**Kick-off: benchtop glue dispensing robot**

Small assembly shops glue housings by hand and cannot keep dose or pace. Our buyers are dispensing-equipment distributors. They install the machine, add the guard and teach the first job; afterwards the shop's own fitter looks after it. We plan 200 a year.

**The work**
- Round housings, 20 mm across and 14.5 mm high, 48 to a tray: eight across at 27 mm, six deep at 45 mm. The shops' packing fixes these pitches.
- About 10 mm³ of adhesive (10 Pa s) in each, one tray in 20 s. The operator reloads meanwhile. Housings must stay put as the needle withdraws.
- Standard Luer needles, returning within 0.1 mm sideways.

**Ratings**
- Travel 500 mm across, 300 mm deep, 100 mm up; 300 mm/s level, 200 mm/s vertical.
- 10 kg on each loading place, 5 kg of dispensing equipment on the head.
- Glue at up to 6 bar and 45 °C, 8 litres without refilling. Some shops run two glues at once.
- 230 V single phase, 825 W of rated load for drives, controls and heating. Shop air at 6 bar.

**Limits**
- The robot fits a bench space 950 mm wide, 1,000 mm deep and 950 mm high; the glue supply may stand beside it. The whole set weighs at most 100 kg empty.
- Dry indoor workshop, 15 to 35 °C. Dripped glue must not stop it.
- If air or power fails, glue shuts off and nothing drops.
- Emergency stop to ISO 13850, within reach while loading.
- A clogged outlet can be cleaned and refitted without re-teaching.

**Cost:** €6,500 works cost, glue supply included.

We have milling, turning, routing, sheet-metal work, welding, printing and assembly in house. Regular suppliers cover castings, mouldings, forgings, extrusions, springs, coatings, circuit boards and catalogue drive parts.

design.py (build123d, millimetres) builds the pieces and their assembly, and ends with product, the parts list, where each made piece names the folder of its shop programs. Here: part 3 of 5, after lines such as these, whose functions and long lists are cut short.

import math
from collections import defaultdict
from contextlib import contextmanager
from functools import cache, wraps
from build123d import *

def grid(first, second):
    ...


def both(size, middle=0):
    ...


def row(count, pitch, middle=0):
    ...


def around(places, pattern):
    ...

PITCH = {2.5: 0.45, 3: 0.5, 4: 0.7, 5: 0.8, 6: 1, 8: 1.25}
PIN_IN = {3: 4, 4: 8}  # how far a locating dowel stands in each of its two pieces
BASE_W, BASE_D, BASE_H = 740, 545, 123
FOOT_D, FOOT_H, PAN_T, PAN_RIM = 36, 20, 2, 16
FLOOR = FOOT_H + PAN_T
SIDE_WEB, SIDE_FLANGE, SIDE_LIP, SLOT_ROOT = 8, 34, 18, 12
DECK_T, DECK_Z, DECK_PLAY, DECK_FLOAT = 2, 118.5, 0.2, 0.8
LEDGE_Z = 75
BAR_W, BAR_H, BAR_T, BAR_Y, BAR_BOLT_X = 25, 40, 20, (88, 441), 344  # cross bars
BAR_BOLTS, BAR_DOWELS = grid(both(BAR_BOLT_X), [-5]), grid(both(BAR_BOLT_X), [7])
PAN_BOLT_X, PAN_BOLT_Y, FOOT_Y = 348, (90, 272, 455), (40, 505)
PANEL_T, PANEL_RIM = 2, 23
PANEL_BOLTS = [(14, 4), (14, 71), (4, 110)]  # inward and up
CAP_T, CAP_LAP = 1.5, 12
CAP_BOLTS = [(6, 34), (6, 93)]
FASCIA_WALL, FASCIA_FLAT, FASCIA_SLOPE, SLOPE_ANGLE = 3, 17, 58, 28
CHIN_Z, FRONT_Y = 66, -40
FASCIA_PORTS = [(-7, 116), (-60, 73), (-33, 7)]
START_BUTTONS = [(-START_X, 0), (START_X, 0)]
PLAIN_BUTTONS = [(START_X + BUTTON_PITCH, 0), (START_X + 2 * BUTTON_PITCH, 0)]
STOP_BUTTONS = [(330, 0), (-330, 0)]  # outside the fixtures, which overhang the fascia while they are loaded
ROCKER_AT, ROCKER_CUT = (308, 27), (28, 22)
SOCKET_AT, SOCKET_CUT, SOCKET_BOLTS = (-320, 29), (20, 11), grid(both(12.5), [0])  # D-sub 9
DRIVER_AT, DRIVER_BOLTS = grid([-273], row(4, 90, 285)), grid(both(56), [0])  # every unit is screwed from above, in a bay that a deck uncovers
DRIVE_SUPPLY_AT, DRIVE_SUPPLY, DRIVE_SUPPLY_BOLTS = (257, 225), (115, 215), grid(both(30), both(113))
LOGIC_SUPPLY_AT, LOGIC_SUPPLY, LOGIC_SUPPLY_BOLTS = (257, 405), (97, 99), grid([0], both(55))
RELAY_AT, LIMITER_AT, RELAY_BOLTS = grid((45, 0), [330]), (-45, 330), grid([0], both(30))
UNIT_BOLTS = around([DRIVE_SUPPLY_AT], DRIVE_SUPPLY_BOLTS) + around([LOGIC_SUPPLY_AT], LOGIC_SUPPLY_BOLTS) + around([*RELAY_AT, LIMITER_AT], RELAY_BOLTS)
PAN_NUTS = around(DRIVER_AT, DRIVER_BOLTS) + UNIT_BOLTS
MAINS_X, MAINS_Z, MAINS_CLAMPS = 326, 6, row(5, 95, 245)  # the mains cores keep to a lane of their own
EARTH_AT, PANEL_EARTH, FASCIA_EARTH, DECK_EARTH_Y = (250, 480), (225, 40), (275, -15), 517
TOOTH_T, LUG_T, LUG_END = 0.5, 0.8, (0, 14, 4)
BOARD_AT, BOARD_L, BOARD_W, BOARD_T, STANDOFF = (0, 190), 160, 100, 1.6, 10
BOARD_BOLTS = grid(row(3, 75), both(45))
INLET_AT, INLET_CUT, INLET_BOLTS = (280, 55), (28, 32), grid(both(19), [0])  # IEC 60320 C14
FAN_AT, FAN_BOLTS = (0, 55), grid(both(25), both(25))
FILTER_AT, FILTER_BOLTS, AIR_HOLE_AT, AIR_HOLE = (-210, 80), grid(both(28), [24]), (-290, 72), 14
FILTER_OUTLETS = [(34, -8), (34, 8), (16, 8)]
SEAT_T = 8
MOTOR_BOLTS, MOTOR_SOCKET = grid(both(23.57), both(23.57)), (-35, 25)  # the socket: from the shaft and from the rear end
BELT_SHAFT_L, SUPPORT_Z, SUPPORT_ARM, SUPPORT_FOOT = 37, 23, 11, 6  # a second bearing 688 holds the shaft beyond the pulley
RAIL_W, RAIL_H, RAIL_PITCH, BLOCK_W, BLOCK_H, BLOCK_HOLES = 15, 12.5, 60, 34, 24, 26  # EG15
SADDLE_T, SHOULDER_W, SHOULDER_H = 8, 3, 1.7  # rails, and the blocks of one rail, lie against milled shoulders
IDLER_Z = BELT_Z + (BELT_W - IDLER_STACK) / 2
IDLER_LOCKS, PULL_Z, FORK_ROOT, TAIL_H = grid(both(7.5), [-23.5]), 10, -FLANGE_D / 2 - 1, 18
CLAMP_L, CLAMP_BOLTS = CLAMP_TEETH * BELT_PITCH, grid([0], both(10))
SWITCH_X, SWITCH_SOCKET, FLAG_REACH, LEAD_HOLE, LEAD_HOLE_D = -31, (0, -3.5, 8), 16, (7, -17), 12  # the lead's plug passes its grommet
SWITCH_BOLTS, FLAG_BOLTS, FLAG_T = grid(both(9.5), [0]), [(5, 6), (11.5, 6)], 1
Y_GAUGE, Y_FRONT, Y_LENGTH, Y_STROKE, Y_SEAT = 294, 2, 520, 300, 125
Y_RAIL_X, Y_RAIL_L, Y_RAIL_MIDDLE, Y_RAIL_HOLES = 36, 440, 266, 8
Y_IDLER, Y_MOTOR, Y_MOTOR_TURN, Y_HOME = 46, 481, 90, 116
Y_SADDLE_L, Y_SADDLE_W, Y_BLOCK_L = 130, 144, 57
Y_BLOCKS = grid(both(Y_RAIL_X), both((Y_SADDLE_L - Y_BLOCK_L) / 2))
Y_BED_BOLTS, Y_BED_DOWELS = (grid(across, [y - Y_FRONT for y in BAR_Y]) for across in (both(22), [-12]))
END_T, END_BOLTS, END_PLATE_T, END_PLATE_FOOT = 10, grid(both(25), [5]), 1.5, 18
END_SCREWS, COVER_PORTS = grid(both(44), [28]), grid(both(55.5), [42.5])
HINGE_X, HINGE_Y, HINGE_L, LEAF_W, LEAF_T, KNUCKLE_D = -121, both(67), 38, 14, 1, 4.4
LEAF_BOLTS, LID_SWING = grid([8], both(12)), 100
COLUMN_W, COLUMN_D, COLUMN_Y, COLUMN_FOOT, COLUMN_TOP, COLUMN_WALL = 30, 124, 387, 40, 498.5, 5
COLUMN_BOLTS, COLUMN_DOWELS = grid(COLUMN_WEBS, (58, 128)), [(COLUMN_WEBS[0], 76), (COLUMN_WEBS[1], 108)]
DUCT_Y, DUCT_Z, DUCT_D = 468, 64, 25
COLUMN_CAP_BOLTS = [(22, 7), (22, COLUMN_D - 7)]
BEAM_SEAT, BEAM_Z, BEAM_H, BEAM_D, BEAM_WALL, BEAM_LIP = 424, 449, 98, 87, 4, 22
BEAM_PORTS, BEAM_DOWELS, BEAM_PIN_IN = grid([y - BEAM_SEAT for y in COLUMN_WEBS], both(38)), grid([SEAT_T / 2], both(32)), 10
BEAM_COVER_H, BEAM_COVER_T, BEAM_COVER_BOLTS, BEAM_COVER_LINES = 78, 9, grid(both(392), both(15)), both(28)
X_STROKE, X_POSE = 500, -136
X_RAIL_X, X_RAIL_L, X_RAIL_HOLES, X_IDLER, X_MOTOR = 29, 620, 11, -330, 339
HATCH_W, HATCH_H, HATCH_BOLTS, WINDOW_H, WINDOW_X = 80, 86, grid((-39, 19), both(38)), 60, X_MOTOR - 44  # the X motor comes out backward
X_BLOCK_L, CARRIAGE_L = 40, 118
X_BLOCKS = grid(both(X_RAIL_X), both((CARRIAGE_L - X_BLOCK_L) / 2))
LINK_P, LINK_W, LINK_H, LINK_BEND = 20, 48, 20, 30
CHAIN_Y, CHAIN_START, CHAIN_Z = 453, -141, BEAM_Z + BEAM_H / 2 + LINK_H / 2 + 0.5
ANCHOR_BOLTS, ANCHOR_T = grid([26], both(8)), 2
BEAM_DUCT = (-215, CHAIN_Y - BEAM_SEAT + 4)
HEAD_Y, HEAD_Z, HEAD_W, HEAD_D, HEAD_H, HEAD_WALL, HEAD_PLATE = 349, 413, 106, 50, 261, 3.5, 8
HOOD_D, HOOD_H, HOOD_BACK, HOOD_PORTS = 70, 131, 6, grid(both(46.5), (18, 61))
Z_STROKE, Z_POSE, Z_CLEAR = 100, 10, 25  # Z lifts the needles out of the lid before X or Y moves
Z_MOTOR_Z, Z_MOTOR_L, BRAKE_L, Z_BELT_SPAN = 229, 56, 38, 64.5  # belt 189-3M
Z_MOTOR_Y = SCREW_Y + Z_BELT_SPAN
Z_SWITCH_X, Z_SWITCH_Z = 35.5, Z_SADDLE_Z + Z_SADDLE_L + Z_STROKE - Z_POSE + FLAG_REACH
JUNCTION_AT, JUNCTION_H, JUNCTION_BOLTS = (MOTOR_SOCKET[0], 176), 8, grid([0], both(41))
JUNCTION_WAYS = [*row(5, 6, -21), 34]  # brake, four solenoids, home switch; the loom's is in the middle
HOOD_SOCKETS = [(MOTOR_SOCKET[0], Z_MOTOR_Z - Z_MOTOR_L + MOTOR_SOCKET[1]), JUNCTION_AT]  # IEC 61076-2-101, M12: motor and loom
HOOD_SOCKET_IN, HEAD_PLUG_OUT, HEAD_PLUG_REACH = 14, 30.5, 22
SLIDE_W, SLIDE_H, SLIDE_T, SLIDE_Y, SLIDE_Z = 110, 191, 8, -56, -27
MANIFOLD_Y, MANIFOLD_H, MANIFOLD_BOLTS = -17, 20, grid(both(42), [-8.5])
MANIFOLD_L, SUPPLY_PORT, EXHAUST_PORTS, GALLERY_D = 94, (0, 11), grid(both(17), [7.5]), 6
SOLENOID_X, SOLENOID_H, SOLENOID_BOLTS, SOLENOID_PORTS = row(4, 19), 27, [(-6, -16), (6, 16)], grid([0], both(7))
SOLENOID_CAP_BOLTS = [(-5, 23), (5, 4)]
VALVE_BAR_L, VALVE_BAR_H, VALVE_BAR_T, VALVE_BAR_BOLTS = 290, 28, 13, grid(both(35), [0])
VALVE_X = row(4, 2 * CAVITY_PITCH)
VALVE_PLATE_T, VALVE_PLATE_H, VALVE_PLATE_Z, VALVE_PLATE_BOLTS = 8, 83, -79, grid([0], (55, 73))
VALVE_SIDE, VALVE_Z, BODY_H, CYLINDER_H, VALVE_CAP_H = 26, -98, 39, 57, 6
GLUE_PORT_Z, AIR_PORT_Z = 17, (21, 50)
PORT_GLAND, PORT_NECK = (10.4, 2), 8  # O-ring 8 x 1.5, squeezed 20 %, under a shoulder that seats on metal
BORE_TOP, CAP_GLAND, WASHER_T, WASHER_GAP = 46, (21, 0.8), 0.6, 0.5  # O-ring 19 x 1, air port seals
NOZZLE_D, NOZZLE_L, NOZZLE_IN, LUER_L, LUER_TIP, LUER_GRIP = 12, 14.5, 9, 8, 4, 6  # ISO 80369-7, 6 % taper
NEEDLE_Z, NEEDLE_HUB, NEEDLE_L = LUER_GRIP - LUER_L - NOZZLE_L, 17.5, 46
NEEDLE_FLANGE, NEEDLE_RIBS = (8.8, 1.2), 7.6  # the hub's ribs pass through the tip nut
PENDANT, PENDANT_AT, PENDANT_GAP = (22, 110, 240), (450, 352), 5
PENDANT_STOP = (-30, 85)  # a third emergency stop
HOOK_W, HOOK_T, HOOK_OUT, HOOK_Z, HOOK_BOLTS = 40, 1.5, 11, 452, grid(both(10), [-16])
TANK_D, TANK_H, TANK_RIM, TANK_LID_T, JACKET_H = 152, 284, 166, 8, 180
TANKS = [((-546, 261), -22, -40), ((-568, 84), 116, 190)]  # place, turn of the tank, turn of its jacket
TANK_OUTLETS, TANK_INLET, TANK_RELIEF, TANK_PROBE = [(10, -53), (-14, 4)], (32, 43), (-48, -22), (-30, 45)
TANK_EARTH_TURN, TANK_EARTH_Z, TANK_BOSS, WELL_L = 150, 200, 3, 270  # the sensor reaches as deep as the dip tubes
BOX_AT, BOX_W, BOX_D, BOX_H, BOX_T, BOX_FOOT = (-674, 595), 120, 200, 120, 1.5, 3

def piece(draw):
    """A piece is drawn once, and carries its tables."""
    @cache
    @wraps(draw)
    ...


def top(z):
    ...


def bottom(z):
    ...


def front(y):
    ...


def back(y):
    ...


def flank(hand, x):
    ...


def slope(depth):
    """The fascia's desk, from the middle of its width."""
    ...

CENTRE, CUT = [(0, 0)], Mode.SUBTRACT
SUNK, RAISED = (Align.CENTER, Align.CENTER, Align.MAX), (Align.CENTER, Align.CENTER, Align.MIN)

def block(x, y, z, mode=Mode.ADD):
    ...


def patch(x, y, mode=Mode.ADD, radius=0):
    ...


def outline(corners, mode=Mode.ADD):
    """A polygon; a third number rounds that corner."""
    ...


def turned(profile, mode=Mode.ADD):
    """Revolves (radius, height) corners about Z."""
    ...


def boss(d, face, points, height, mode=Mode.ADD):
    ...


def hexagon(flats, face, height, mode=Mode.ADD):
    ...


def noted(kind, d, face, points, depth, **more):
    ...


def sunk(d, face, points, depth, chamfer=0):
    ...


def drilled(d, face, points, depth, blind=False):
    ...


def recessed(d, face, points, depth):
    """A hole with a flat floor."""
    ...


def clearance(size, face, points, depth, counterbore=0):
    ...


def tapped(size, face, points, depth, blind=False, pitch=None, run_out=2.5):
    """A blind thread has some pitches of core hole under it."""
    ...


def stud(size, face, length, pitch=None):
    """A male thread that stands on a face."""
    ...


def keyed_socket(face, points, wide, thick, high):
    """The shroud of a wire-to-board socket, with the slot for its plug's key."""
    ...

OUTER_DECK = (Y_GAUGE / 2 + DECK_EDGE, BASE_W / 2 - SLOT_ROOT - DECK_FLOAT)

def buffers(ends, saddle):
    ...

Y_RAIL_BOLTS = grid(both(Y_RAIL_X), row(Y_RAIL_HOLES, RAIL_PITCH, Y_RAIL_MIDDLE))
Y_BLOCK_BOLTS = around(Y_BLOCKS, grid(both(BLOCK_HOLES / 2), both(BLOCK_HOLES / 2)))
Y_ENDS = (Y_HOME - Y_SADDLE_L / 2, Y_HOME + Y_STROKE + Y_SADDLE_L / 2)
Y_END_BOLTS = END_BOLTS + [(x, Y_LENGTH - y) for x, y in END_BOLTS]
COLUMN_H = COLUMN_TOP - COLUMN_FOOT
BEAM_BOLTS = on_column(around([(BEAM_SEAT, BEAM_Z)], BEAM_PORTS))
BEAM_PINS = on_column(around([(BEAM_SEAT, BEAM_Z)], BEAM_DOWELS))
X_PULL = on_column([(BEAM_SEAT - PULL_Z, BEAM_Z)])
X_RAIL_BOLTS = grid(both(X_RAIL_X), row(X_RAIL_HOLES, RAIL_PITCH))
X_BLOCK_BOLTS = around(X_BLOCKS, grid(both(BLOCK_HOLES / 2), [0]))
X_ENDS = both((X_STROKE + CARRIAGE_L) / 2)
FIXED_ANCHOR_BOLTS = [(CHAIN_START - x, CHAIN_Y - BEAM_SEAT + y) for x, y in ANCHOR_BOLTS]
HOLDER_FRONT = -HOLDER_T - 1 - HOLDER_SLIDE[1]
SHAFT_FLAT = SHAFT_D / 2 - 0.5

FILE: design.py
# ---------------------------------------------------------------- drag chain

def link_cheeks(hole_end, pin_end):
    """One side of a link: the outer cheek with the hole at the origin, the inner one with the pin a pitch further on."""
    r, wide = LINK_H / 2, LINK_W / 2
    for wanted, y, eye, other in ((hole_end, wide, 0, LINK_P), (pin_end, wide - 2.2, LINK_P, 0)):
        if wanted:
            with BuildSketch(Plane.XZ.offset(-y), mode=Mode.PRIVATE) as cheek:
                patch((eye, eye + 0.7 * (other - eye)), both(r))
                with Locations((eye, 0)):
                    Circle(r - 0.3 * bool(eye))
                with Locations((other, 0)):
                    Circle(r + 0.2, mode=CUT)
                Circle(3, mode=CUT)
            extrude(cheek.sketch, 2)
    if pin_end:
        boss(5.8, back(wide - 2.2), [(LINK_P, 0)], 2.2)
    for way in (-1, 1):
        block(both(2, LINK_P / 2), (0, wide), (way * (r - 1.5), way * r))
    slat = LINK_P / 2 - r * math.tan(math.radians(LINK_BEND / 2))  # the inner slats meet at the tightest bend
    block(both(slat, LINK_P / 2), (0, wide - 4.4), (r - 1.5, r))


@piece
def make_chain_link():
    r, inside = LINK_H / 2, LINK_W / 2 - 4.4
    with BuildPart() as part:
        link_cheeks(True, True)
        block((1, LINK_P - 1), (0, inside), (-r, 1.5 - r))  # closed on the outside of the loop
        mirror(about=Plane.XZ)
    return part.part


def anchor(fixed):
    r = LINK_H / 2
    bolts = [(LINK_P - x if fixed else x, y) for x, y in ANCHOR_BOLTS]
    with BuildPart() as part:
        link_cheeks(not fixed, fixed)
        block((bolts[0][0] - 7, 12) if fixed else (8, bolts[0][0] + 7), (0, LINK_W / 2 - 4.4), (-r - 0.5, ANCHOR_T - r - 0.5))
        mirror(about=Plane.XZ)
        clearance(4, top(ANCHOR_T - r - 0.5), bolts, ANCHOR_T)
    return part.part


@piece
def make_fixed_anchor():
    return anchor(True)


@piece
def make_moving_anchor():
    return anchor(False)


# ---------------------------------------------------------------- bought electrics

@piece
def make_driver():
    with BuildPart() as part:
        block(both(59), both(38), (0, 3))
        block(both(51), (-26, 38), (0, 34))
        for x in row(11, 9):  # fins
            block(both(2, x), (10, 38), (27, 34), CUT)
        block((14, 44), (-38, -26), (3, 22))  # signal plug
        block((-44, 0), (-38, -26), (3, 22))  # supply and motor plug
        clearance(4, top(3), DRIVER_BOLTS, 3)
    return part.part


@piece
def make_supply(wide, length, bolts):
    with BuildPart() as part:
        block(both(wide / 2), both(length / 2), (0, 30))
        block(both(wide / 2 - 15), both(length / 2 + 10), (0, 2))  # feet
        block(both(wide / 2 - 2), (-length, 14 - length / 2), (18, 30), CUT)  # terminal strip
        for y in row(round(length / 20), 12, 10):
            block(both(wide / 3), both(2, y), (29, 30), CUT)
        clearance(4, top(2), bolts, 2)
    return part.part


@piece
def make_relay():
    with BuildPart() as part:
        block(both(17), both(34), (0, 2))
        block(both(17), both(25), (0, 36))
        clearance(4, top(2), RELAY_BOLTS, 2)
    return part.part


@piece
def make_inlet():
    with BuildPart() as part:
        with BuildSketch():
            RectangleRounded(48, 36, 6)
        extrude(amount=3)
        with BuildSketch():
            RectangleRounded(INLET_CUT[0] - 0.4, INLET_CUT[1] - 0.4, 2)
        extrude(amount=-42)
        block(both(12), (-4, 12), (-13, 3), CUT)
        for x, y in ((-7, 2), (7, 2), (0, 6)):
            block(both(1, x), both(2, y), (-13, 0))
        clearance(3, top(3), INLET_BOLTS, 3)
    return part.part


@piece
def make_fan():
    with BuildPart() as part:
        with BuildSketch():
            RectangleRounded(60, 60, 4)
            Circle(28.5, mode=CUT)
            Circle(13)
            with PolarLocations(20.5, 7):
                Rectangle(18, 7, rotation=20)
        extrude(amount=15)
        clearance(4, top(15), FAN_BOLTS, 15)
    return part.part


@piece
def make_earth_lug():
    with BuildPart() as part:
        boss(9, top(0), CENTRE, LUG_T)
        block(both(2), (0, 12), (0, LUG_T))
        block(both(2), (9, 16), (0, 4))
        drilled(4.3, top(LUG_T), CENTRE, LUG_T)
    return part.part


@piece
def make_junction():
    with BuildPart() as part:
        block(both(6), both(45), (0, 3))
        block(both(6), both(37), (0, JUNCTION_H))
        keyed_socket(top(JUNCTION_H), grid([0], JUNCTION_WAYS), 10, 5.4, 6)
        keyed_socket(top(JUNCTION_H), CENTRE, 12, 9, 6)
        clearance(3, top(3), JUNCTION_BOLTS, 3)
    return part.part


@piece
def make_head_socket():
    with BuildPart() as part:
        hexagon(15, top(0), 3)
        stud(12, top(3), 9, 1)
        stud(12, bottom(0), HOOD_BACK, 1)
        boss(10, bottom(0), CENTRE, HOOD_SOCKET_IN)
    return part.part


@piece
def make_head_plug():  # its coupling nut is drawn in one with it
    with BuildPart() as part:
        turned([(0, 5), (7.5, 5), (7.5, 16), (6, 16), (6, HEAD_PLUG_OUT + 6, 4), (0, HEAD_PLUG_OUT + 6)])
        boss(10, flank(1, 0), [(0, HEAD_PLUG_OUT)], HEAD_PLUG_REACH)
        tapped(12, bottom(5), CENTRE, 7, pitch=1)
    return part.part


@piece
def make_cable_clamp():
    with BuildPart() as part:
        block(both(9), both(10), (0, 2))
        boss(10, back(-5), [(0, MAINS_Z)], 10)
        boss(6, back(-5), [(0, MAINS_Z)], 10, CUT)
    return part.part


WELD_FLANGE = 0.8


@piece
def make_weld_stud():  # ISO 13918 PT
    with BuildPart() as part:
        boss(5.5, top(0), CENTRE, WELD_FLANGE)
        stud(4, top(WELD_FLANGE), 10 - WELD_FLANGE)
    return part.part


@piece
def make_button():
    with BuildPart() as part:
        turned([(0, -30), (7, -30), (7, -14), (0, -14)])
        turned([(0, 0), (11, 0), (11, 0.6), (9, 2), (7.6, 2), (7.6, 0.5), (7, 0.5), (7, 2), (0, 2)])
        stud(19, bottom(0), 14, 1)
    return part.part


@piece
def make_lit_button():
    with BuildPart() as part:
        turned([(0, -30), (7, -30), (7, -14), (0, -14)])
        turned([(0, 0), (11, 0), (11, 0.6), (9, 2), (8, 2), (8, 0.5), (0, 0.5)])
        stud(19, bottom(0), 14, 1)
    return part.part


@piece
def make_button_lens():
    with BuildPart() as part:
        turned([(0, 0.5), (8, 0.5), (8, 2), (6, 2), (5.7, 1.5), (5.4, 2.2), (0, 2.2)])
    return part.part


@piece
def make_stop_button():
    with BuildPart() as part:
        turned([(0, 0), (9.5, 0), (9.5, 4), (6, 4), (6, 9), (13, 9), (13, 17, 3), (0, 18.5)])
        turned([(0, -32), (7, -32), (7, -14), (0, -14)])
        stud(16, bottom(0), 14, 1)
    return part.part


def barbs(half_width, panel):
    for hand in (-1, 1):
        with BuildSketch(Plane.XZ, mode=Mode.PRIVATE) as barb:
            outline([(hand * (half_width - 1), -panel), (hand * (half_width + 0.5), -panel), (hand * (half_width - 0.2), -panel - 6), (hand * (half_width - 1), -panel - 6)])
        extrude(barb.sketch, 4, both=True)


@piece
def make_rocker_case(panel):
    wide, high = ROCKER_CUT
    with BuildPart() as part:
        with BuildSketch():
            RectangleRounded(wide - 0.2, high - 0.2, 2)
        extrude(amount=-20)
        block(both(15.5), both(12.5), (0, 2))
        block(both(11), both(9), (0, 2), CUT)
        barbs(wide / 2, panel)
    return part.part


@piece
def make_rocker():
    with BuildPart() as part:
        with BuildSketch(Plane.XZ):
            outline([(-11, 0), (11, 0), (10, 7.5), (0, 3.5), (-11, 2.5)])
        extrude(amount=9, both=True)
    return part.part


@piece
def make_socket():
    wide, high = SOCKET_CUT
    with BuildPart() as part:
        with BuildSketch():
            RectangleRounded(33, 13, 2)
        extrude(amount=1)
        with BuildSketch(Plane.XY.offset(-10)):
            RectangleRounded(wide - 1, high - 1, 2)
        extrude(amount=10)
        block(both(8), both(4), (1, 7))
        drilled(3.2, top(1), SOCKET_BOLTS, 1)
    return part.part


@piece
def make_plug():
    with BuildPart() as part:
        with BuildSketch(Plane.XZ):
            outline([(-16, 3), (16, 3), (16, 24, 3), (7, 36), (-7, 36), (-16, 24, 3)])
        extrude(amount=7.5, both=True)
        turned([(0, 36), (4.5, 36), (3.4, 52), (0, 52)])
        for k in range(4):  # ribs of the strain relief
            boss(11 - 0.8 * k, top(37.5 + 4 * k), CENTRE, 2.2)
        boss(5, top(20), SOCKET_BOLTS, 20)  # thumb screws
        for hand in (-1, 1):  # grips
            block(both(8), (hand * 6.9, hand * 8), (8, 24), CUT)
        block(both(7.98), both(3.98), (3, 7), CUT)
    return part.part


@piece
def make_pendant():
    thick, wide, high = PENDANT
    seat = HOOK_Z + HOOK_T - PENDANT_AT[1]
    with BuildPart() as part:
        block((0, thick), both(wide / 2), both(high / 2))
        fillet(part.edges(), 5)
        block((thick - 1, thick), (-8, 46), (45, 100), CUT)  # display
        sunk(34, flank(1, thick), [PENDANT_STOP], 9)
        boss(12, flank(1, thick - 9), [PENDANT_STOP], 5)
        boss(26, flank(1, thick - 4), [PENDANT_STOP], 8)
        with Locations(*[(thick, y, z) for y, z in grid(row(5, 18), row(7, 19, -35))]):
            Box(2, 13, 13)
        block((0, 6.2), both(HOOK_W / 2 + 0.3), (seat - 15, seat), CUT)  # hanger
        block((2, 6.2), both(HOOK_W / 2 + 0.3), (seat, seat + 12), CUT)
        boss(10, flank(-1, 0), grid(both(35), [-100]), PENDANT_GAP)
        block(both(6, thick / 2), both(16), (-high / 2 - 26, -high / 2))  # the cable's plug
        boss(5, bottom(-high / 2), grid([thick / 2], both(12.5)), 38)
        with Locations((thick / 2, 0, -high / 2 - 26)):
            Cone(4, 5.5, 16, align=SUNK)
    return part.part


@piece
def make_meter():
    with BuildPart() as part:
        block(both(24), both(24), (0, 6))
        block(both(22.4), both(22.4), (-85, 0))
        block(both(20), (-8, 20), (5.4, 6), CUT)
        with Locations(*[(x, -16, 6) for x in row(4, 10)]):
            Box(8, 6, 1.6)
        barbs(22.5, BOX_T)
    return part.part


# ---------------------------------------------------------------- bought air and glue parts
# On manifold and tanks the M10 threads are tapered and sealed with tape, and M5 fittings bring their gasket; drawn plain

@piece
def make_manifold():  # exhaust, supply and exhaust galleries, with a way up from each to every station
    end, face = MANIFOLD_L / 2, top(MANIFOLD_H)
    with BuildPart() as part:
        block(both(end), both(29), (0, MANIFOLD_H))
        block(both(end), (-30, -25), (6, MANIFOLD_H - 4), CUT)
        sunk(GALLERY_D, flank(1, end), [SUPPLY_PORT], MANIFOLD_L)
        sunk(GALLERY_D, flank(1, end), EXHAUST_PORTS, MANIFOLD_L - 14)
        for y, z in (SUPPLY_PORT, *EXHAUST_PORTS):
            sunk(4, face, grid(SOLENOID_X, [y]), MANIFOLD_H - z)
        clearance(4, face, MANIFOLD_BOLTS, MANIFOLD_H)
        tapped(3, face, around(grid(SOLENOID_X, [0]), SOLENOID_BOLTS), 9)
        tapped(10, flank(1, end), [SUPPLY_PORT, *EXHAUST_PORTS], 7, pitch=1)
        tapped(10, flank(-1, -end), [SUPPLY_PORT], 7, pitch=1)
    return part.part


@piece
def make_blanking_plug():
    with BuildPart() as part:
        boss(12, top(0), CENTRE, 2)
        stud(10, bottom(0), 6, 1)
        hexagon(5, top(2), -4, CUT)
    return part.part

@piece
def make_solenoid_valve():
    with BuildPart() as part:
        block(both(9), both(20), (0, SOLENOID_H))
        clearance(3, top(SOLENOID_H), SOLENOID_BOLTS, SOLENOID_H)
        tapped(5, top(SOLENOID_H), SOLENOID_PORTS, 5)
        boss(2.5, front(-20), SOLENOID_CAP_BOLTS, 7)  # the end cap's screws
        boss(5, front(-27), SOLENOID_CAP_BOLTS, 1.6)
        sunk(2, front(-28.6), SOLENOID_CAP_BOLTS, 1)
        sunk(3.2, flank(1, 9), grid(both(7), [5]), 18)
    return part.part


@piece
def make_solenoid_cap():
    with BuildPart() as part:
        block(both(9), (-28, -20), (0, SOLENOID_H))
        recessed(5.5, front(-28), SOLENOID_CAP_BOLTS, 1)
        clearance(2.5, front(-28), SOLENOID_CAP_BOLTS, 8)
    return part.part


@piece
def make_solenoid_coil():
    with BuildPart() as part:
        block(both(9), (20, 34), (0, SOLENOID_H))
        block(both(8.5), (34, 60), (2, SOLENOID_H - 2))
        boss(12, back(60), [(0, SOLENOID_H / 2)], 5)
        block(both(6), (38, 52), (SOLENOID_H - 2, SOLENOID_H + 5))
    return part.part


@piece
def make_silencer():
    with BuildPart() as part:
        hexagon(13, top(0), 5)
        turned([(0, 5), (6, 5), (5, 22, 2), (0, 22)])
        stud(10, bottom(0), 6, 1)
    return part.part


@piece
def make_straight_fitting(size, flats, high, tube):
    with BuildPart() as part:
        hexagon(flats, top(0), high - 4)
        turned([(0, high - 4), (flats / 2 - 1, high - 4), (flats / 2 - 1, high - 1), (flats / 2, high - 1), (flats / 2, high), (0, high)])
        stud(size, bottom(0), 0.5 * size + 1, PITCH.get(size, 1))
        sunk(tube / 2, top(high), CENTRE, high + size)
    return part.part


@piece
def make_elbow(size, d, out, reach, bore):
    """Its branch points along y, out from the face that it screws into."""
    with BuildPart() as part:
        hexagon(d - 1, top(0), 3)
        turned([(0, 3), (d / 2, 3), (d / 2, out + d / 2, 0.3 * d), (0, out + d / 2)])
        boss(d - 0.4, back(0), [(0, out)], reach - 3)
        boss(d - 3, back(0), [(0, out)], reach)
        boss(d, back(reach - 1.5), [(0, out)], 1.5)
        stud(size, bottom(0), 0.25 * size + 2.25, PITCH.get(size, 1))
        sunk(bore, top(out + bore / 2), CENTRE, out + size + bore)
        boss(bore - 0.1, back(0), [(0, out)], reach, CUT)
    return part.part


AIR_ELBOW, GLUE_ELBOW = (5, 9, 8.5, 16, 2.5), (10, 15, 11.5, 20, 4)
SWIVEL_D, SWIVEL_Z = 7, (3.5, 8.5)


@piece
def make_glue_stud():  # a spanner seats it; the elbow swivels on it
    size, d, _, _, bore = GLUE_ELBOW
    with BuildPart() as part:
        hexagon(d - 1, top(0), SWIVEL_Z[0])
        boss(SWIVEL_D, top(0), CENTRE, SWIVEL_Z[1])
        boss(PORT_NECK, bottom(0), CENTRE, PORT_GLAND[1])
        stud(size, bottom(-PORT_GLAND[1]), 5, 1)
        sunk(bore, top(SWIVEL_Z[1]), CENTRE, 20)
    return part.part


@piece
def make_glue_elbow():
    _, d, out, reach, bore = GLUE_ELBOW
    with BuildPart() as part:
        turned([(0, SWIVEL_Z[0]), (6, SWIVEL_Z[0]), (6, out + 6, 4), (0, out + 6)])
        boss(d - 4, back(0), [(0, out)], reach)
        with BuildSketch(back(6.5)(0, out)):  # union nut
            RegularPolygon(d / 2, 6, major_radius=False)
        extrude(amount=reach - 8.5)
        sunk(SWIVEL_D, top(SWIVEL_Z[1]), CENTRE, SWIVEL_Z[1])
        sunk(bore, top(out + bore / 2), CENTRE, out)
        boss(bore - 0.1, back(0), [(0, out)], reach, CUT)
    return part.part


@piece
def make_needle():
    (flange_d, thick), rib, tip = NEEDLE_FLANGE, NEEDLE_RIBS / 2, -NEEDLE_HUB - NEEDLE_L
    grooves = [corner for z in row(3, -4, -9) for corner in ((rib, z + 1), (rib - 0.7, z), (rib, z - 1))]
    with BuildPart() as part:
        turned([(LUER_TIP / 2 + 0.03 * LUER_GRIP, 0), (flange_d / 2, 0), (flange_d / 2, -thick), (rib, -thick), *grooves, (rib, 2 - NEEDLE_HUB), (2, -NEEDLE_HUB),
                (0.8, -NEEDLE_HUB), (0.8, tip), (0.6, tip), (0.6, -LUER_GRIP - 3), (LUER_TIP / 2, -LUER_GRIP - 1), (LUER_TIP / 2, -LUER_GRIP)])
    return part.part


@piece
def make_air_filter():  # its three outlets are a branch fitting
    with BuildPart() as part:
        block(both(34), (0, 2), (4, 30))
        block(both(20), (2, 44), both(16))
        with Locations((0, 23, 0)):
            Cylinder(14, 36, align=RAISED)
            Cylinder(17, 78, align=SUNK)
        boss(38, back(44), CENTRE, 18)
        for hand, ports in ((-1, FILTER_OUTLETS), (1, [(23, 0)])):
            boss(13, flank(hand, hand * 20), ports, 12)
        clearance(4, back(2), FILTER_BOLTS, 2)
    return part.part


SWING_R, SWING_Z = TANK_RIM / 2 + 10, TANK_H - 48


def tank_wall(out):
    return lambda y, z: Plane(Rot(0, 0, TANK_EARTH_TURN) * flank(1, TANK_D / 2 + out)(y, TANK_EARTH_Z + z).location)


@piece
def make_tank():
    r = TANK_D / 2
    with BuildPart() as part:
        turned([(0, 0), (r, 0, 6), (r, TANK_H - 5), (TANK_RIM / 2, TANK_H - 5), (TANK_RIM / 2, TANK_H), (r - 2, TANK_H), (r - 2, 3, 4), (0, 3)])
        with PolarLocations(0, 3):
            for y in both(8):
                block((r - 1, SWING_R), both(1.5, y), both(12, SWING_Z))
                boss(24, back(y - 1.5), [(SWING_R, SWING_Z)], 3)
            boss(8, back(-16), [(SWING_R, SWING_Z)], 32)
            boss(13, front(-9.5), [(SWING_R, SWING_Z)], 3)  # the pin's head and its split pin
            boss(2, top(SWING_Z - 14), [(SWING_R, 13)], 22)
        boss(12, tank_wall(-1), CENTRE, TANK_BOSS + 1)  # the pot has its own earth stud
        stud(4, tank_wall(TANK_BOSS), 9)
    return part.part


@piece
def make_tank_seal():
    with BuildPart() as part:
        boss(TANK_RIM - 2, top(0), CENTRE, 1)
        boss(TANK_D - 4.4, top(0), CENTRE, 1, CUT)
    return part.part


@piece
def make_tank_lid():
    face = top(TANK_LID_T)
    with BuildPart() as part:
        with BuildSketch():
            Circle(TANK_RIM / 2)
            with PolarLocations(SWING_R - 4, 3):
                RectangleRounded(28, 26, 3)
            with PolarLocations(SWING_R + 8, 3):
                SlotCenterToCenter(16, 11, mode=CUT)
        extrude(amount=TANK_LID_T)
        boss(TANK_D - 4.4, bottom(0), CENTRE, 4)  # spigot
        boss(12, bottom(0), TANK_OUTLETS, TANK_H - 12)  # dip tubes
        sunk(6, face, TANK_OUTLETS, TANK_H)
        boss(6, bottom(0), [TANK_PROBE], WELL_L)  # sensor well
        boss(12, face, [TANK_PROBE], 22)
        boss(14, face, [TANK_RELIEF], 36)  # relief valve
        tapped(10, face, [*TANK_OUTLETS, TANK_INLET], TANK_LID_T, pitch=1)
    return part.part


@piece
def make_swing_bolt():
    with BuildPart() as part:
        boss(20, back(-6), CENTRE, 12)
        boss(10, top(0), CENTRE, 30)
        stud(10, top(30), TANK_H + TANK_LID_T - 20 - SWING_Z, 1.5)
        boss(8.1, back(-6), CENTRE, 12, CUT)
    return part.part


@piece
def make_eye_nut():
    with BuildPart() as part:
        turned([(0, 0), (11, 0), (9, 12), (0, 12)])
        with Locations(Plane.YZ * Pos(0, 26)):
            Torus(16, 3.5)
        tapped(10, bottom(0), CENTRE, 11, pitch=1.5)
    return part.part


@piece
def make_jacket():
    r = TANK_D / 2
    with BuildPart() as part:
        with BuildSketch():
            Circle(r + 3)
            patch((0, TANK_D), both(6), CUT)
        extrude(amount=JACKET_H)
        block((-r - 34, -r + 8), both(28), (40, 110))  # thermostat housing
        fillet(part.edges().filter_by(Axis.X).filter_by(lambda edge: edge.center().X < -r), 6)
        boss(TANK_D - 0.4, top(0), CENTRE, JACKET_H, CUT)  # its spring draws it tight
    return part.part


@piece
def make_jacket_knob():
    with BuildPart() as part:
        turned([(0, 0), (21, 0), (21, 4), (16, 6), (14, 20, 2), (0, 20)])
    return part.part


@piece
def make_jacket_spring():  # hooked on a stud each side of the gap; its coils are drawn as rings
    r, span, coiled = TANK_D / 2 + 3, 52, 40
    with BuildPart() as part:
        for arc, d in ((span, 1.6), (coiled, 5.6)):
            with BuildSketch(Plane.XZ.rotated((0, 0, -arc / 2))):
                with Locations((r + 3.5, 0)):
                    Circle(d / 2)
            revolve(axis=Axis.Z, revolution_arc=arc)
        with PolarLocations(r + 3.5, 20, 1 - coiled / 2, coiled):
            Cylinder(3.5, 1.6, rotation=(90, 0, 0))
        with PolarLocations(0, 2, -span / 2, 2 * span):
            boss(4, flank(1, r), CENTRE, 5)
            boss(7, flank(1, r + 5), CENTRE, 1)
    return part.part


REGULATOR_NECK = 28


@piece
def make_tank_regulator():
    with BuildPart() as part:
        block(both(17), both(17), (0, 38))
        fillet(part.edges().filter_by(Axis.Z), 6)
        boss(REGULATOR_NECK, flank(1, 17), [(0, 19)], 26)
        noted("stud", REGULATOR_NECK, flank(1, 17), [(0, 19)], -10, pitch=1.5)
        with BuildSketch(flank(1, 43)(0, 19)):  # fluted knob
            Circle(12.5)
            with PolarLocations(13, 12):
                Circle(1.5, mode=CUT)
        extrude(amount=20)
        boss(14, back(17), [(0, 19)], 8)
        boss(42, back(25), [(0, 19)], 22)
        sunk(37, back(47), [(0, 19)], 1.5)
        tapped(10, bottom(0), CENTRE, 8, pitch=1)
        tapped(10, top(38), CENTRE, 8, pitch=1)
        sunk(5, top(38), CENTRE, 38)
    return part.part


@piece
def make_regulator_ring():
    with BuildPart() as part:
        boss(REGULATOR_NECK + 7, top(0), CENTRE, 6)
        tapped(REGULATOR_NECK, top(6), CENTRE, 6, pitch=1.5)
    return part.part


@piece
def make_nipple():
    with BuildPart() as part:
        hexagon(17, top(0), 22)
        stud(10, bottom(0), 6, 1)
        stud(10, top(22), 6, 1)
        sunk(5, top(28), CENTRE, 34)
    return part.part


@piece
def make_slide_valve():
    with BuildPart() as part:
        hexagon(17, top(0), 12)
        turned([(0, 12), (14, 12), (14, 17), (12, 19), (12, 35), (14, 37), (14, 42), (0, 42)])
        stud(10, bottom(0), 6, 1)
        tapped(10, top(42), CENTRE, 8, pitch=1)
        sunk(5, top(42), CENTRE, 48)
    return part.part


@piece
def make_hinge_leaf(moving):
    """About the pin, which the fixed leaf has."""
    way, low = 1 if moving else -1, -KNUCKLE_D / 2
    with BuildPart() as part:
        block((way * (KNUCKLE_D / 2 + 0.2), way * LEAF_W), both(HINGE_L / 2), (low, low + LEAF_T))
        for y in [0] if moving else both(HINGE_L / 3):
            block((0, way * LEAF_W), both(HINGE_L / 6 - 0.05, y), (low, low + LEAF_T))
            boss(KNUCKLE_D, back(y - HINGE_L / 6 + 0.05), CENTRE, HINGE_L / 3 - 0.1)
        boss(2.1 if moving else 2, back(-HINGE_L / 2 + 0.05), CENTRE, HINGE_L - 0.1, CUT if moving else Mode.ADD)
        clearance(2.5, top(low + LEAF_T), [(way * x, y) for x, y in LEAF_BOLTS], LEAF_T)
    return part.part


# ---------------------------------------------------------------- where each copy goes, in the order of assembly

places, bodies, joins, order = defaultdict(list), {"frame": []}, [], []
joints, loops, couples, drives, springs, stops, cables = [], [], [], [], [], [], []
open_groups, open_bodies, lugs = [order], ["frame"], {}
UP, DOWN, LEFT, RIGHT, FRONT, BACK = (0, 0, 1), (0, 0, -1), (-1, 0, 0), (1, 0, 0), (0, -1, 0), (0, 1, 0)
FLIP, UPRIGHT, ACROSS = Rot(180, 0, 0), Plane.XZ.location, Plane.YZ.location


def spot(at, *point):
    return [round(value, 3) for value in (at * Pos(*point)).position]


def heading(at, way):
    return [round(value, 4) for value in (at * Pos(*way)).position - at.position]


def on(at, face, points):
    return [at * face(*point).location for point in points]


@contextmanager
def moving_with(body):
    open_bodies.append(body)
    yield
    open_bodies.pop()


@contextmanager
def group(name, way=None, travel=200, **how):
    """What is built aside, and then put in as one."""
    open_groups.append([])
    yield
    order.append({"group": name, "steps": open_groups.pop()})
    step(["@" + name], way, travel, **how)


def copy(name, at, body=None):
    places[name].append(at)
    label = f"{name}-{len(places[name])}"
    bodies.setdefault(body or open_bodies[-1], []).append(label)
    return label


def step(labels, way=None, travel=200, **how):
    open_groups[-1].append({"put": labels, **({"from": list(way), "travel": travel} if way else {}), **how})
    return labels


def put(name, at, way=None, travel=200, **how):
    return step([copy(name, at)], way, travel, **how)[0]


def put_all(name, spots, travel=60):
    """Each copy comes in along its own axis."""
    return step([copy(name, at) for at in spots], heading(spots[0], UP), travel)


def screw(size, length, at, face, points, kind="Screw"):
    return put_all(f"{kind} M{size}x{length}", on(at, face, points), length + 30)


def button_screw(size, length, at, face, points):
    return screw(size, length, at, face, points, "Button screw")


def join(how, labels, other):
    joins.extend([label, other, how] for label in labels)


def thread_locker(labels, other):
    join("glue", labels, other)


def dowel(d, at, face, points, holder):
    """Locating dowels, pressed half into a face."""
    pins = put_all(f"Dowel {d}x{2 * PIN_IN[d]}", [place * Pos(0, 0, -PIN_IN[d]) for place in on(at, face, points)], 30)
    join("press", pins, holder)
    return pins


def joint(name, kind, parent, at, axis, **more):
    joints.append({"name": name, "type": kind, "on": parent, "moves": name, "at": spot(at, 0, 0, 0), "axis": heading(at, axis), **more})


BASE = Pos(0, 0, FLOOR)
PAN = Pos(0, 0, FOOT_H)
PANEL = Pos(0, BASE_D + PANEL_T, FLOOR) * UPRIGHT
Y_AXES = [Pos(x, Y_FRONT, Y_SEAT) for x in both(Y_GAUGE / 2)]
BEAM = Pos(0, BEAM_SEAT, BEAM_Z)
X_AXIS = BEAM * Plane((0, 0, 0), DOWN, FRONT).location
HEAD = Pos(X_POSE, HEAD_Y, HEAD_Z)
HEAD_TOP = HEAD * Pos(0, 0, HEAD_H + HEAD_PLATE)
MANIFOLD = HEAD_TOP * Pos(0, MANIFOLD_Y)
SLIDE = HEAD * Pos(0, SLIDE_Y, SLIDE_Z)
VALVE_BAR = SLIDE * Pos(0, -SLIDE_T - VALVE_BAR_T, VALVE_BAR_H / 2)
VALVES = [VALVE_BAR * Pos(x, HOLDER_FRONT - VALVE_PLATE_T - VALVE_SIDE / 2, VALVE_Z) for x in VALVE_X]
GLUE_FITTING = flank(1, VALVE_SIDE / 2)(0, GLUE_PORT_Z).location * Rot(0, 0, 38)
AIR_FITTINGS = [flank(1, VALVE_SIDE / 2 + WASHER_GAP)(0, BODY_H + z).location * Rot(0, 0, lean) for z, lean in zip(AIR_PORT_Z, (20, 0))]
SUPPLY_FITTING = MANIFOLD * flank(-1, -MANIFOLD_L / 2)(*SUPPLY_PORT).location * Rot(0, 0, -90)
FILTER = Pos(FILTER_AT[0], BASE_D + PANEL_T, FLOOR + FILTER_AT[1])
HEATER = Pos(*BOX_AT, BOX_FOOT)
SHELLS = [HEATER * Pos(0, BOX_D / 2) * Rot(0, 0, turn) for turn in (0, 180)]
DECKS = [Pos(x, 0, FLOOR + DECK_Z) for x in (0, *both(sum(OUTER_DECK) / 2))]
Z_MOTOR = HEAD * Pos(0, Z_MOTOR_Y, Z_MOTOR_Z) * Rot(0, 0, -90)
Z_SWITCH = HEAD * front(-SEAT_T)(Z_SWITCH_X, Z_SWITCH_Z).location * Rot(0, 0, 180)
HEAD_SOCKETS = on(HEAD, back(HOOD_D), HOOD_SOCKETS)
TANK_PLACES = [Pos(*at) * Rot(0, 0, turn) for at, turn, _ in TANKS]
JACKETS = [Pos(*at, 4) * Rot(0, 0, turn) for at, _, turn in TANKS]
LID_TOP = TANK_H + 1 + TANK_LID_T
BELT_DRIVE = {"rated": 105, "peak": 200, "speed": 300}  # 1 N m running and 2 N m holding, on a pitch radius of 9.55


def fit_lug(at, sheet):
    """The toothed washer lies under the lug, where it bites through the coat."""
    lugs[sheet] = at * Pos(0, 0, TOOTH_T) * Pos(*LUG_END)
    for name, lift in (("Tooth washer", 0), ("Earth lug", TOOTH_T), ("Nut M4", TOOTH_T + LUG_T)):
        put(name, at * Pos(0, 0, lift), heading(at, UP), 14)


def fit_earth(at, sheet, thickness):
    join("press", [put("Earth stud", at, heading(at, DOWN), 30)], sheet)
    fit_lug(at * Pos(0, 0, thickness), sheet)


def fit_inlet(at, sheet, thickness):
    join("press", put_all("Clinch nut M3", on(at, bottom(-thickness), INLET_BOLTS)), sheet)
    put("Mains inlet", at, BACK)
    button_screw(3, 8, at, top(3), INLET_BOLTS)


def fit_pan():
    face, under = top(PAN_T), bottom(0)
    pan = put("Pan", PAN)
    join("press", step([copy("Standoff", at) for at in on(PAN, top(0), around([BOARD_AT], BOARD_BOLTS))], DOWN, 30), pan)
    join("press", put_all("Clinch nut M4", on(PAN, under, PAN_NUTS), 30), pan)
    fit_earth(PAN * Pos(*EARTH_AT), pan, PAN_T)
    board = PAN * Pos(*BOARD_AT, STANDOFF)
    put("Controller board", board, UP)
    screw(3, 6, board, top(BOARD_T), BOARD_BOLTS)
    put_all("Stepper driver", on(PAN, face, DRIVER_AT))
    screw(4, 8, BASE, top(3), around(DRIVER_AT, DRIVER_BOLTS))
    put("Drive supply", BASE * Pos(*DRIVE_SUPPLY_AT), UP)
    put("Logic supply", BASE * Pos(*LOGIC_SUPPLY_AT), UP)
    put_all("Stop relay", on(PAN, face, RELAY_AT))
    put("Inrush limiter", BASE * Pos(*LIMITER_AT), UP)
    screw(4, 6, BASE, top(2), UNIT_BOLTS)
    join("glue", put_all("Cable clamp", on(PAN, face, grid([MAINS_X], MAINS_CLAMPS))), pan)


def fit_frame():
    bars = grid([0], BAR_Y)
    for hand, name in ((-1, "Left"), (1, "Right")):
        edge = Pos(hand * BASE_W / 2, 0)
        with group(f"{name.lower()} side", UP):
            put(f"{name} side", BASE * edge)
            pins = step([copy("Dowel 6x16", at) for at in on(edge, flank(hand, -hand * 7), COLUMN_DOWELS)], (hand, 0, 0), 30)
            join("press", pins, f"{name} side-1")
            dowel(4, BASE, top(LEDGE_Z), around(bars, [BAR_DOWELS[hand > 0]]), f"{name} side-1")
            put(f"{name} column", edge * Pos(0, COLUMN_Y, COLUMN_FOOT), (hand, 0, 0))
            screw(8, 25, edge, flank(-hand, -hand * SIDE_WEB), COLUMN_BOLTS)
            if hand < 0:
                put_all("Side grommet", on(edge, flank(1, SIDE_WEB), [(DUCT_Y, DUCT_Z)]), 30)
                put_all("Column grommet", on(edge, flank(1, 0), [(DUCT_Y, BEAM_Z)]), 30)
    button_screw(4, 10, PAN, bottom(0), grid(both(PAN_BOLT_X), PAN_BOLT_Y))
    put_all("Foot", on(PAN, bottom(0), grid(both(PAN_BOLT_X), FOOT_Y)))
    put_all("Cross bar", on(BASE, top(LEDGE_Z), bars), 100)
    put_all("Washer M6", on(BASE, top(LEDGE_Z + BAR_T), around(bars, BAR_BOLTS)))
    screw(6, 30, BASE, top(LEDGE_Z + BAR_T + 1.6), around(bars, BAR_BOLTS))
    for number, place in enumerate(Y_BED_DOWELS, 1):
        for at in Y_AXES:
            dowel(4, at, top(-SEAT_T), [place], f"Cross bar-{number}")


def fit_pulley(at, body):
    with moving_with(body):
        pulley = put("Pulley", at, heading(at, UP), 40)
        thread_locker(screw(4, 5, at, flank(1, SHAFT_FLAT + 5), [(0, -0.5)], "Set screw"), pulley)
    return pulley


def fit_belt_drive(name, bed, at, idler_y, motor_y, saddle_y, ends, saddle_l, motor_way, motor_turn, belt_name):
    """Motor, idler, belt, home switch and buffers of one axis."""
    up, motor, idler, clamp = heading(at, UP), at * Pos(0, motor_y), at * Pos(0, idler_y), at * Pos(0, saddle_y)
    with group(f"{name} motor", motor_way, 120):
        stator, rotor = step([copy("Motor", motor * Pos(0, 0, -SEAT_T) * Rot(0, 0, motor_turn)), copy("Motor rotor", motor * Pos(0, 0, -SEAT_T), f"{name} rotor")])
        pulley = fit_pulley(motor, f"{name} rotor")
        seated = motor * Pos(0, 0, SUPPORT_Z)
        inner, _ = step([copy("Shaft bearing inner", seated, f"{name} rotor"), copy("Shaft bearing outer", seated)], up, 40)
    join("press", [inner], rotor)
    screw(4, 14, motor, top(0), MOTOR_BOLTS[::2])
    put("Shaft support", motor, up, 60)
    screw(4, 20, motor, top(SUPPORT_FOOT), MOTOR_BOLTS[1::2])
    with group(f"{name} idler", up):
        fork = put("Idler block", idler)
        wheel, _ = step([copy("Idler", idler, f"{name} idler"), copy("Idler bearings", idler * Pos(0, 0, IDLER_Z))], heading(at, BACK), 40)
        join("press", [put("Dowel 5x28", idler, up, 40)], fork)
    screw(5, 25, idler, top(TAIL_H), IDLER_LOCKS)
    jaw, = step([copy("Belt clamp", clamp, name)], up, 60)
    belt = put(belt_name, at * Pos(0, (idler_y + motor_y) / 2), in_place="wound")  # cut from the roll, both ends in the clamp; drawn endless
    switch = at * Pos(SWITCH_X, ends[0] - FLAG_REACH)
    put("Home switch", switch, up)
    button_screw(3, 10, switch, top(4), SWITCH_BOLTS)
    put("Lead grommet", switch * Pos(*LEAD_HOLE), up, 30)
    for end in buffers(ends, saddle_l):
        pin = put("Dowel 8x24", at * Pos(*end, -SEAT_T), up, 30)
        join("press", [bed, put("Buffer", at * Pos(*end), up, 30)], pin)
    joint(f"{name} rotor", "hinge", "frame", motor, UP)
    joint(f"{name} idler", "hinge", "frame", idler, UP)
    couples.append({"follows": f"{name} rotor", "drive": name, "between": [jaw, pulley], "belt": belt})
    couples.append({"follows": f"{name} idler", "drive": f"{name} rotor", "between": [wheel, pulley], "belt": belt})
    drives.append({"joint": name, "by": [stator, rotor], **BELT_DRIVE})


def fit_saddle(name, at, length, block_bolts):
    put(name, at, heading(at, UP))
    screw(4, 8, at, top(SADDLE_T - 4.2), block_bolts)
    screw(4, 12, at, top(SADDLE_T - 4.2), CLAMP_BOLTS)
    edge = at * Pos(SWITCH_X, -length / 2, SADDLE_T)
    put("Home flag", edge, heading(at, UP))
    button_screw(3, 6, edge, top(FLAG_T), FLAG_BOLTS)


def fit_y_axis(name, at, pose):
    saddle = at * Pos(0, Y_HOME + pose)
    with group(f"{name} unit", UP):
        bed = put("Y bed", at)
        put_all("Y rail", on(at, top(0), grid(both(Y_RAIL_X), [Y_RAIL_MIDDLE])))
        screw(4, 14, at, top(RAIL_H - 5.3), Y_RAIL_BOLTS)
        with moving_with(name):
            step([copy("Y block", place) for place in on(saddle, top(0), Y_BLOCKS)], BACK, Y_LENGTH)
        fit_belt_drive(name, bed, at, Y_IDLER, Y_MOTOR, Y_HOME + pose, Y_ENDS, Y_SADDLE_L, DOWN, Y_MOTOR_TURN, "Y belt")
        put_all("Y end block", [at, at * Pos(0, Y_LENGTH) * Rot(0, 0, 180)])
        screw(4, 16, at, bottom(-SEAT_T), Y_END_BOLTS)
        screw(4, 20, at, front(4.2), [(0, PULL_Z)])
    button_screw(5, 16, at, top(0), Y_BED_BOLTS)
    with moving_with(name):
        fit_saddle("Y saddle", saddle * Pos(0, 0, BLOCK_H), Y_SADDLE_L, Y_BLOCK_BOLTS)
    put("Y cover", at, UP)
    for end in (at, at * Pos(0, Y_LENGTH) * Rot(0, 0, 180)):
        put("Y end plate", end * UPRIGHT, heading(end, FRONT), 30)
        button_screw(4, 10, end, front(-END_PLATE_T), END_SCREWS)
        button_screw(3, 8, end, front(-END_PLATE_T), COVER_PORTS)
    joint(name, "slide", "frame", saddle, BACK, range=[-pose, Y_STROKE - pose], after={"Z": Z_CLEAR})


def fit_rocker(at, case, panel):
    join("snap", step([copy(case, at), copy("Rocker", at)], heading(at, UP), 40)[:1], panel)


def fit_covers():
    """They go on once every lead is plugged in."""
    for number, (name, at) in enumerate(zip(("Middle deck", "Outer deck", "Outer deck"), DECKS), 1):
        with group(f"deck {number}", BACK, BASE_D + 20):
            sheet, under = put(name, at), at * Pos(0, DECK_EARTH_Y) * Rot(0, 0, 90) * FLIP
            join("weld", put_all("Weld stud", [under]), sheet)
            fit_lug(under * Pos(0, 0, WELD_FLANGE), sheet)
    with group("rear panel", BACK):
        panel, inside, outside = put("Rear panel", PANEL), top(PANEL_T), bottom(0)
        join("press", put_all("Clinch nut M4", on(PANEL, inside, around([FILTER_AT], FILTER_BOLTS))), panel)
        fit_inlet(PANEL * outside(*INLET_AT).location, panel, PANEL_T)
        fit_earth(PANEL * Pos(*PANEL_EARTH), panel, PANEL_T)
        put_all("Fan", on(PANEL, inside, [FAN_AT]))
        button_screw(4, 25, PANEL, outside, around([FAN_AT], FAN_BOLTS))
        put_all("Lock nut M4", on(PANEL, top(PANEL_T + 15), around([FAN_AT], FAN_BOLTS)))
        put_all("Air grommet", on(PANEL, outside, [AIR_HOLE_AT]), 30)
        put("Air filter", FILTER, BACK)
        button_screw(4, 8, FILTER, back(2), FILTER_BOLTS)
    button_screw(4, 10, PANEL, bottom(0), [(hand * (BASE_W / 2 - u), z) for hand in (-1, 1) for u, z in PANEL_BOLTS])
    with group("fascia", FRONT):
        fascia, out = put("Fascia", BASE), heading(slope(0)(0, 0).location, UP)
        fit_earth(BASE * Pos(*FASCIA_EARTH) * Rot(0, 0, 90), fascia, FASCIA_WALL)
        for at in on(BASE, slope(0), START_BUTTONS):
            step([copy("Start button", at), copy("Start lens", at)], out, 50)
        put_all("Button", on(BASE, slope(0), PLAIN_BUTTONS))
        put_all("Stop button", on(BASE, slope(0), STOP_BUTTONS))
        put_all("Button nut", [at * FLIP for at in on(BASE, slope(FASCIA_WALL), START_BUTTONS + PLAIN_BUTTONS)], 30)
        put_all("Stop nut", [at * FLIP for at in on(BASE, slope(FASCIA_WALL), STOP_BUTTONS)], 32)
        fit_rocker(BASE * front(FRONT_Y)(*ROCKER_AT).location, "Mains switch", fascia)
        socket = BASE * front(FRONT_Y)(*SOCKET_AT).location
        put("Pendant socket", socket, FRONT)
        button_screw(3, 5, socket, top(1), SOCKET_BOLTS)
        join("press", [put("Pendant plug", socket, FRONT)], "Pendant socket-1")  # plugged in, held by its contacts
    for hand in (-1, 1):
        put("Fascia cap", BASE * Pos(hand * (BASE_W + CAP_T) / 2 - CAP_T / 2, 0) * ACROSS, (hand, 0, 0))
        button_screw(4, 8, BASE, flank(hand, hand * (BASE_W / 2 + CAP_T)), FASCIA_PORTS + CAP_BOLTS)


def fit_bridge():
    carriage = X_AXIS * Pos(0, X_POSE)
    with group("beam", UP):
        beam = put("Beam", BEAM)
        put_all("Beam grommet", on(BEAM, top(BEAM_H / 2), [BEAM_DUCT]), 30)
        put_all("X rail", on(X_AXIS, top(0), grid(both(X_RAIL_X), [0])))
        screw(4, 14, X_AXIS, top(RAIL_H - 5.3), X_RAIL_BOLTS)
        with moving_with("X"):
            step([copy("X block", place) for place in on(carriage, top(0), X_BLOCKS)], RIGHT, BASE_W)
        fit_belt_drive("X", beam, X_AXIS, X_IDLER, X_MOTOR, X_POSE, X_ENDS, CARRIAGE_L, BACK, 0, "X belt")
        hatch = BEAM * Pos(X_MOTOR, BEAM_D + CAP_T) * UPRIGHT
        put("Motor hatch", hatch, BACK)
        button_screw(3, 6, hatch, bottom(0), HATCH_BOLTS)
        with moving_with("X"):
            fit_saddle("Carriage", carriage * Pos(0, 0, BLOCK_H), CARRIAGE_L, X_BLOCK_BOLTS)
    for hand in (-1, 1):
        foot = Pos(hand * BASE_W / 2, COLUMN_Y, COLUMN_FOOT)
        join("press", put_all("Dowel 4x40", on(foot, flank(hand, -hand * BEAM_PIN_IN), BEAM_PINS)), beam)
        screw(6, 40, foot, flank(hand, hand * (COLUMN_W - 6.5)), BEAM_BOLTS)
        if hand < 0:
            screw(4, 20, foot, flank(-1, -COLUMN_WALL), X_PULL)
        cap = foot * Pos(0, 0, COLUMN_H) * (Pos(0, COLUMN_D) * Rot(0, 0, 180) if hand < 0 else Pos())
        put("Column cap", cap, UP)
        button_screw(4, 8, cap, top(CAP_T), COLUMN_CAP_BOLTS)
    put("Fixed anchor", Pos(CHAIN_START - LINK_P, CHAIN_Y, CHAIN_Z), UP)
    button_screw(4, 6, BEAM, top(BEAM_H / 2 + ANCHOR_T), FIXED_ANCHOR_BOLTS)
    cover = Pos(0, COLUMN_Y, BEAM_Z)
    put("Beam cover", cover, FRONT)
    button_screw(4, 16, cover, front(-BEAM_COVER_T), BEAM_COVER_BOLTS)
    joint("X", "slide", "frame", carriage, BACK, range=[-X_STROKE / 2 - X_POSE, X_STROKE / 2 - X_POSE], after={"Z": Z_CLEAR})
    hook = Pos(BASE_W / 2 + COLUMN_W, PENDANT_AT[0], HOOK_Z)
    put("Pendant hook", hook, RIGHT)
    button_screw(4, 6, hook, flank(1, HOOK_T), HOOK_BOLTS)
    join("rests", [put("Pendant", Pos(BASE_W / 2 + COLUMN_W + PENDANT_GAP, *PENDANT_AT), path=[[0, 0, 12], [60, 0, 0]])], "Pendant hook-1")
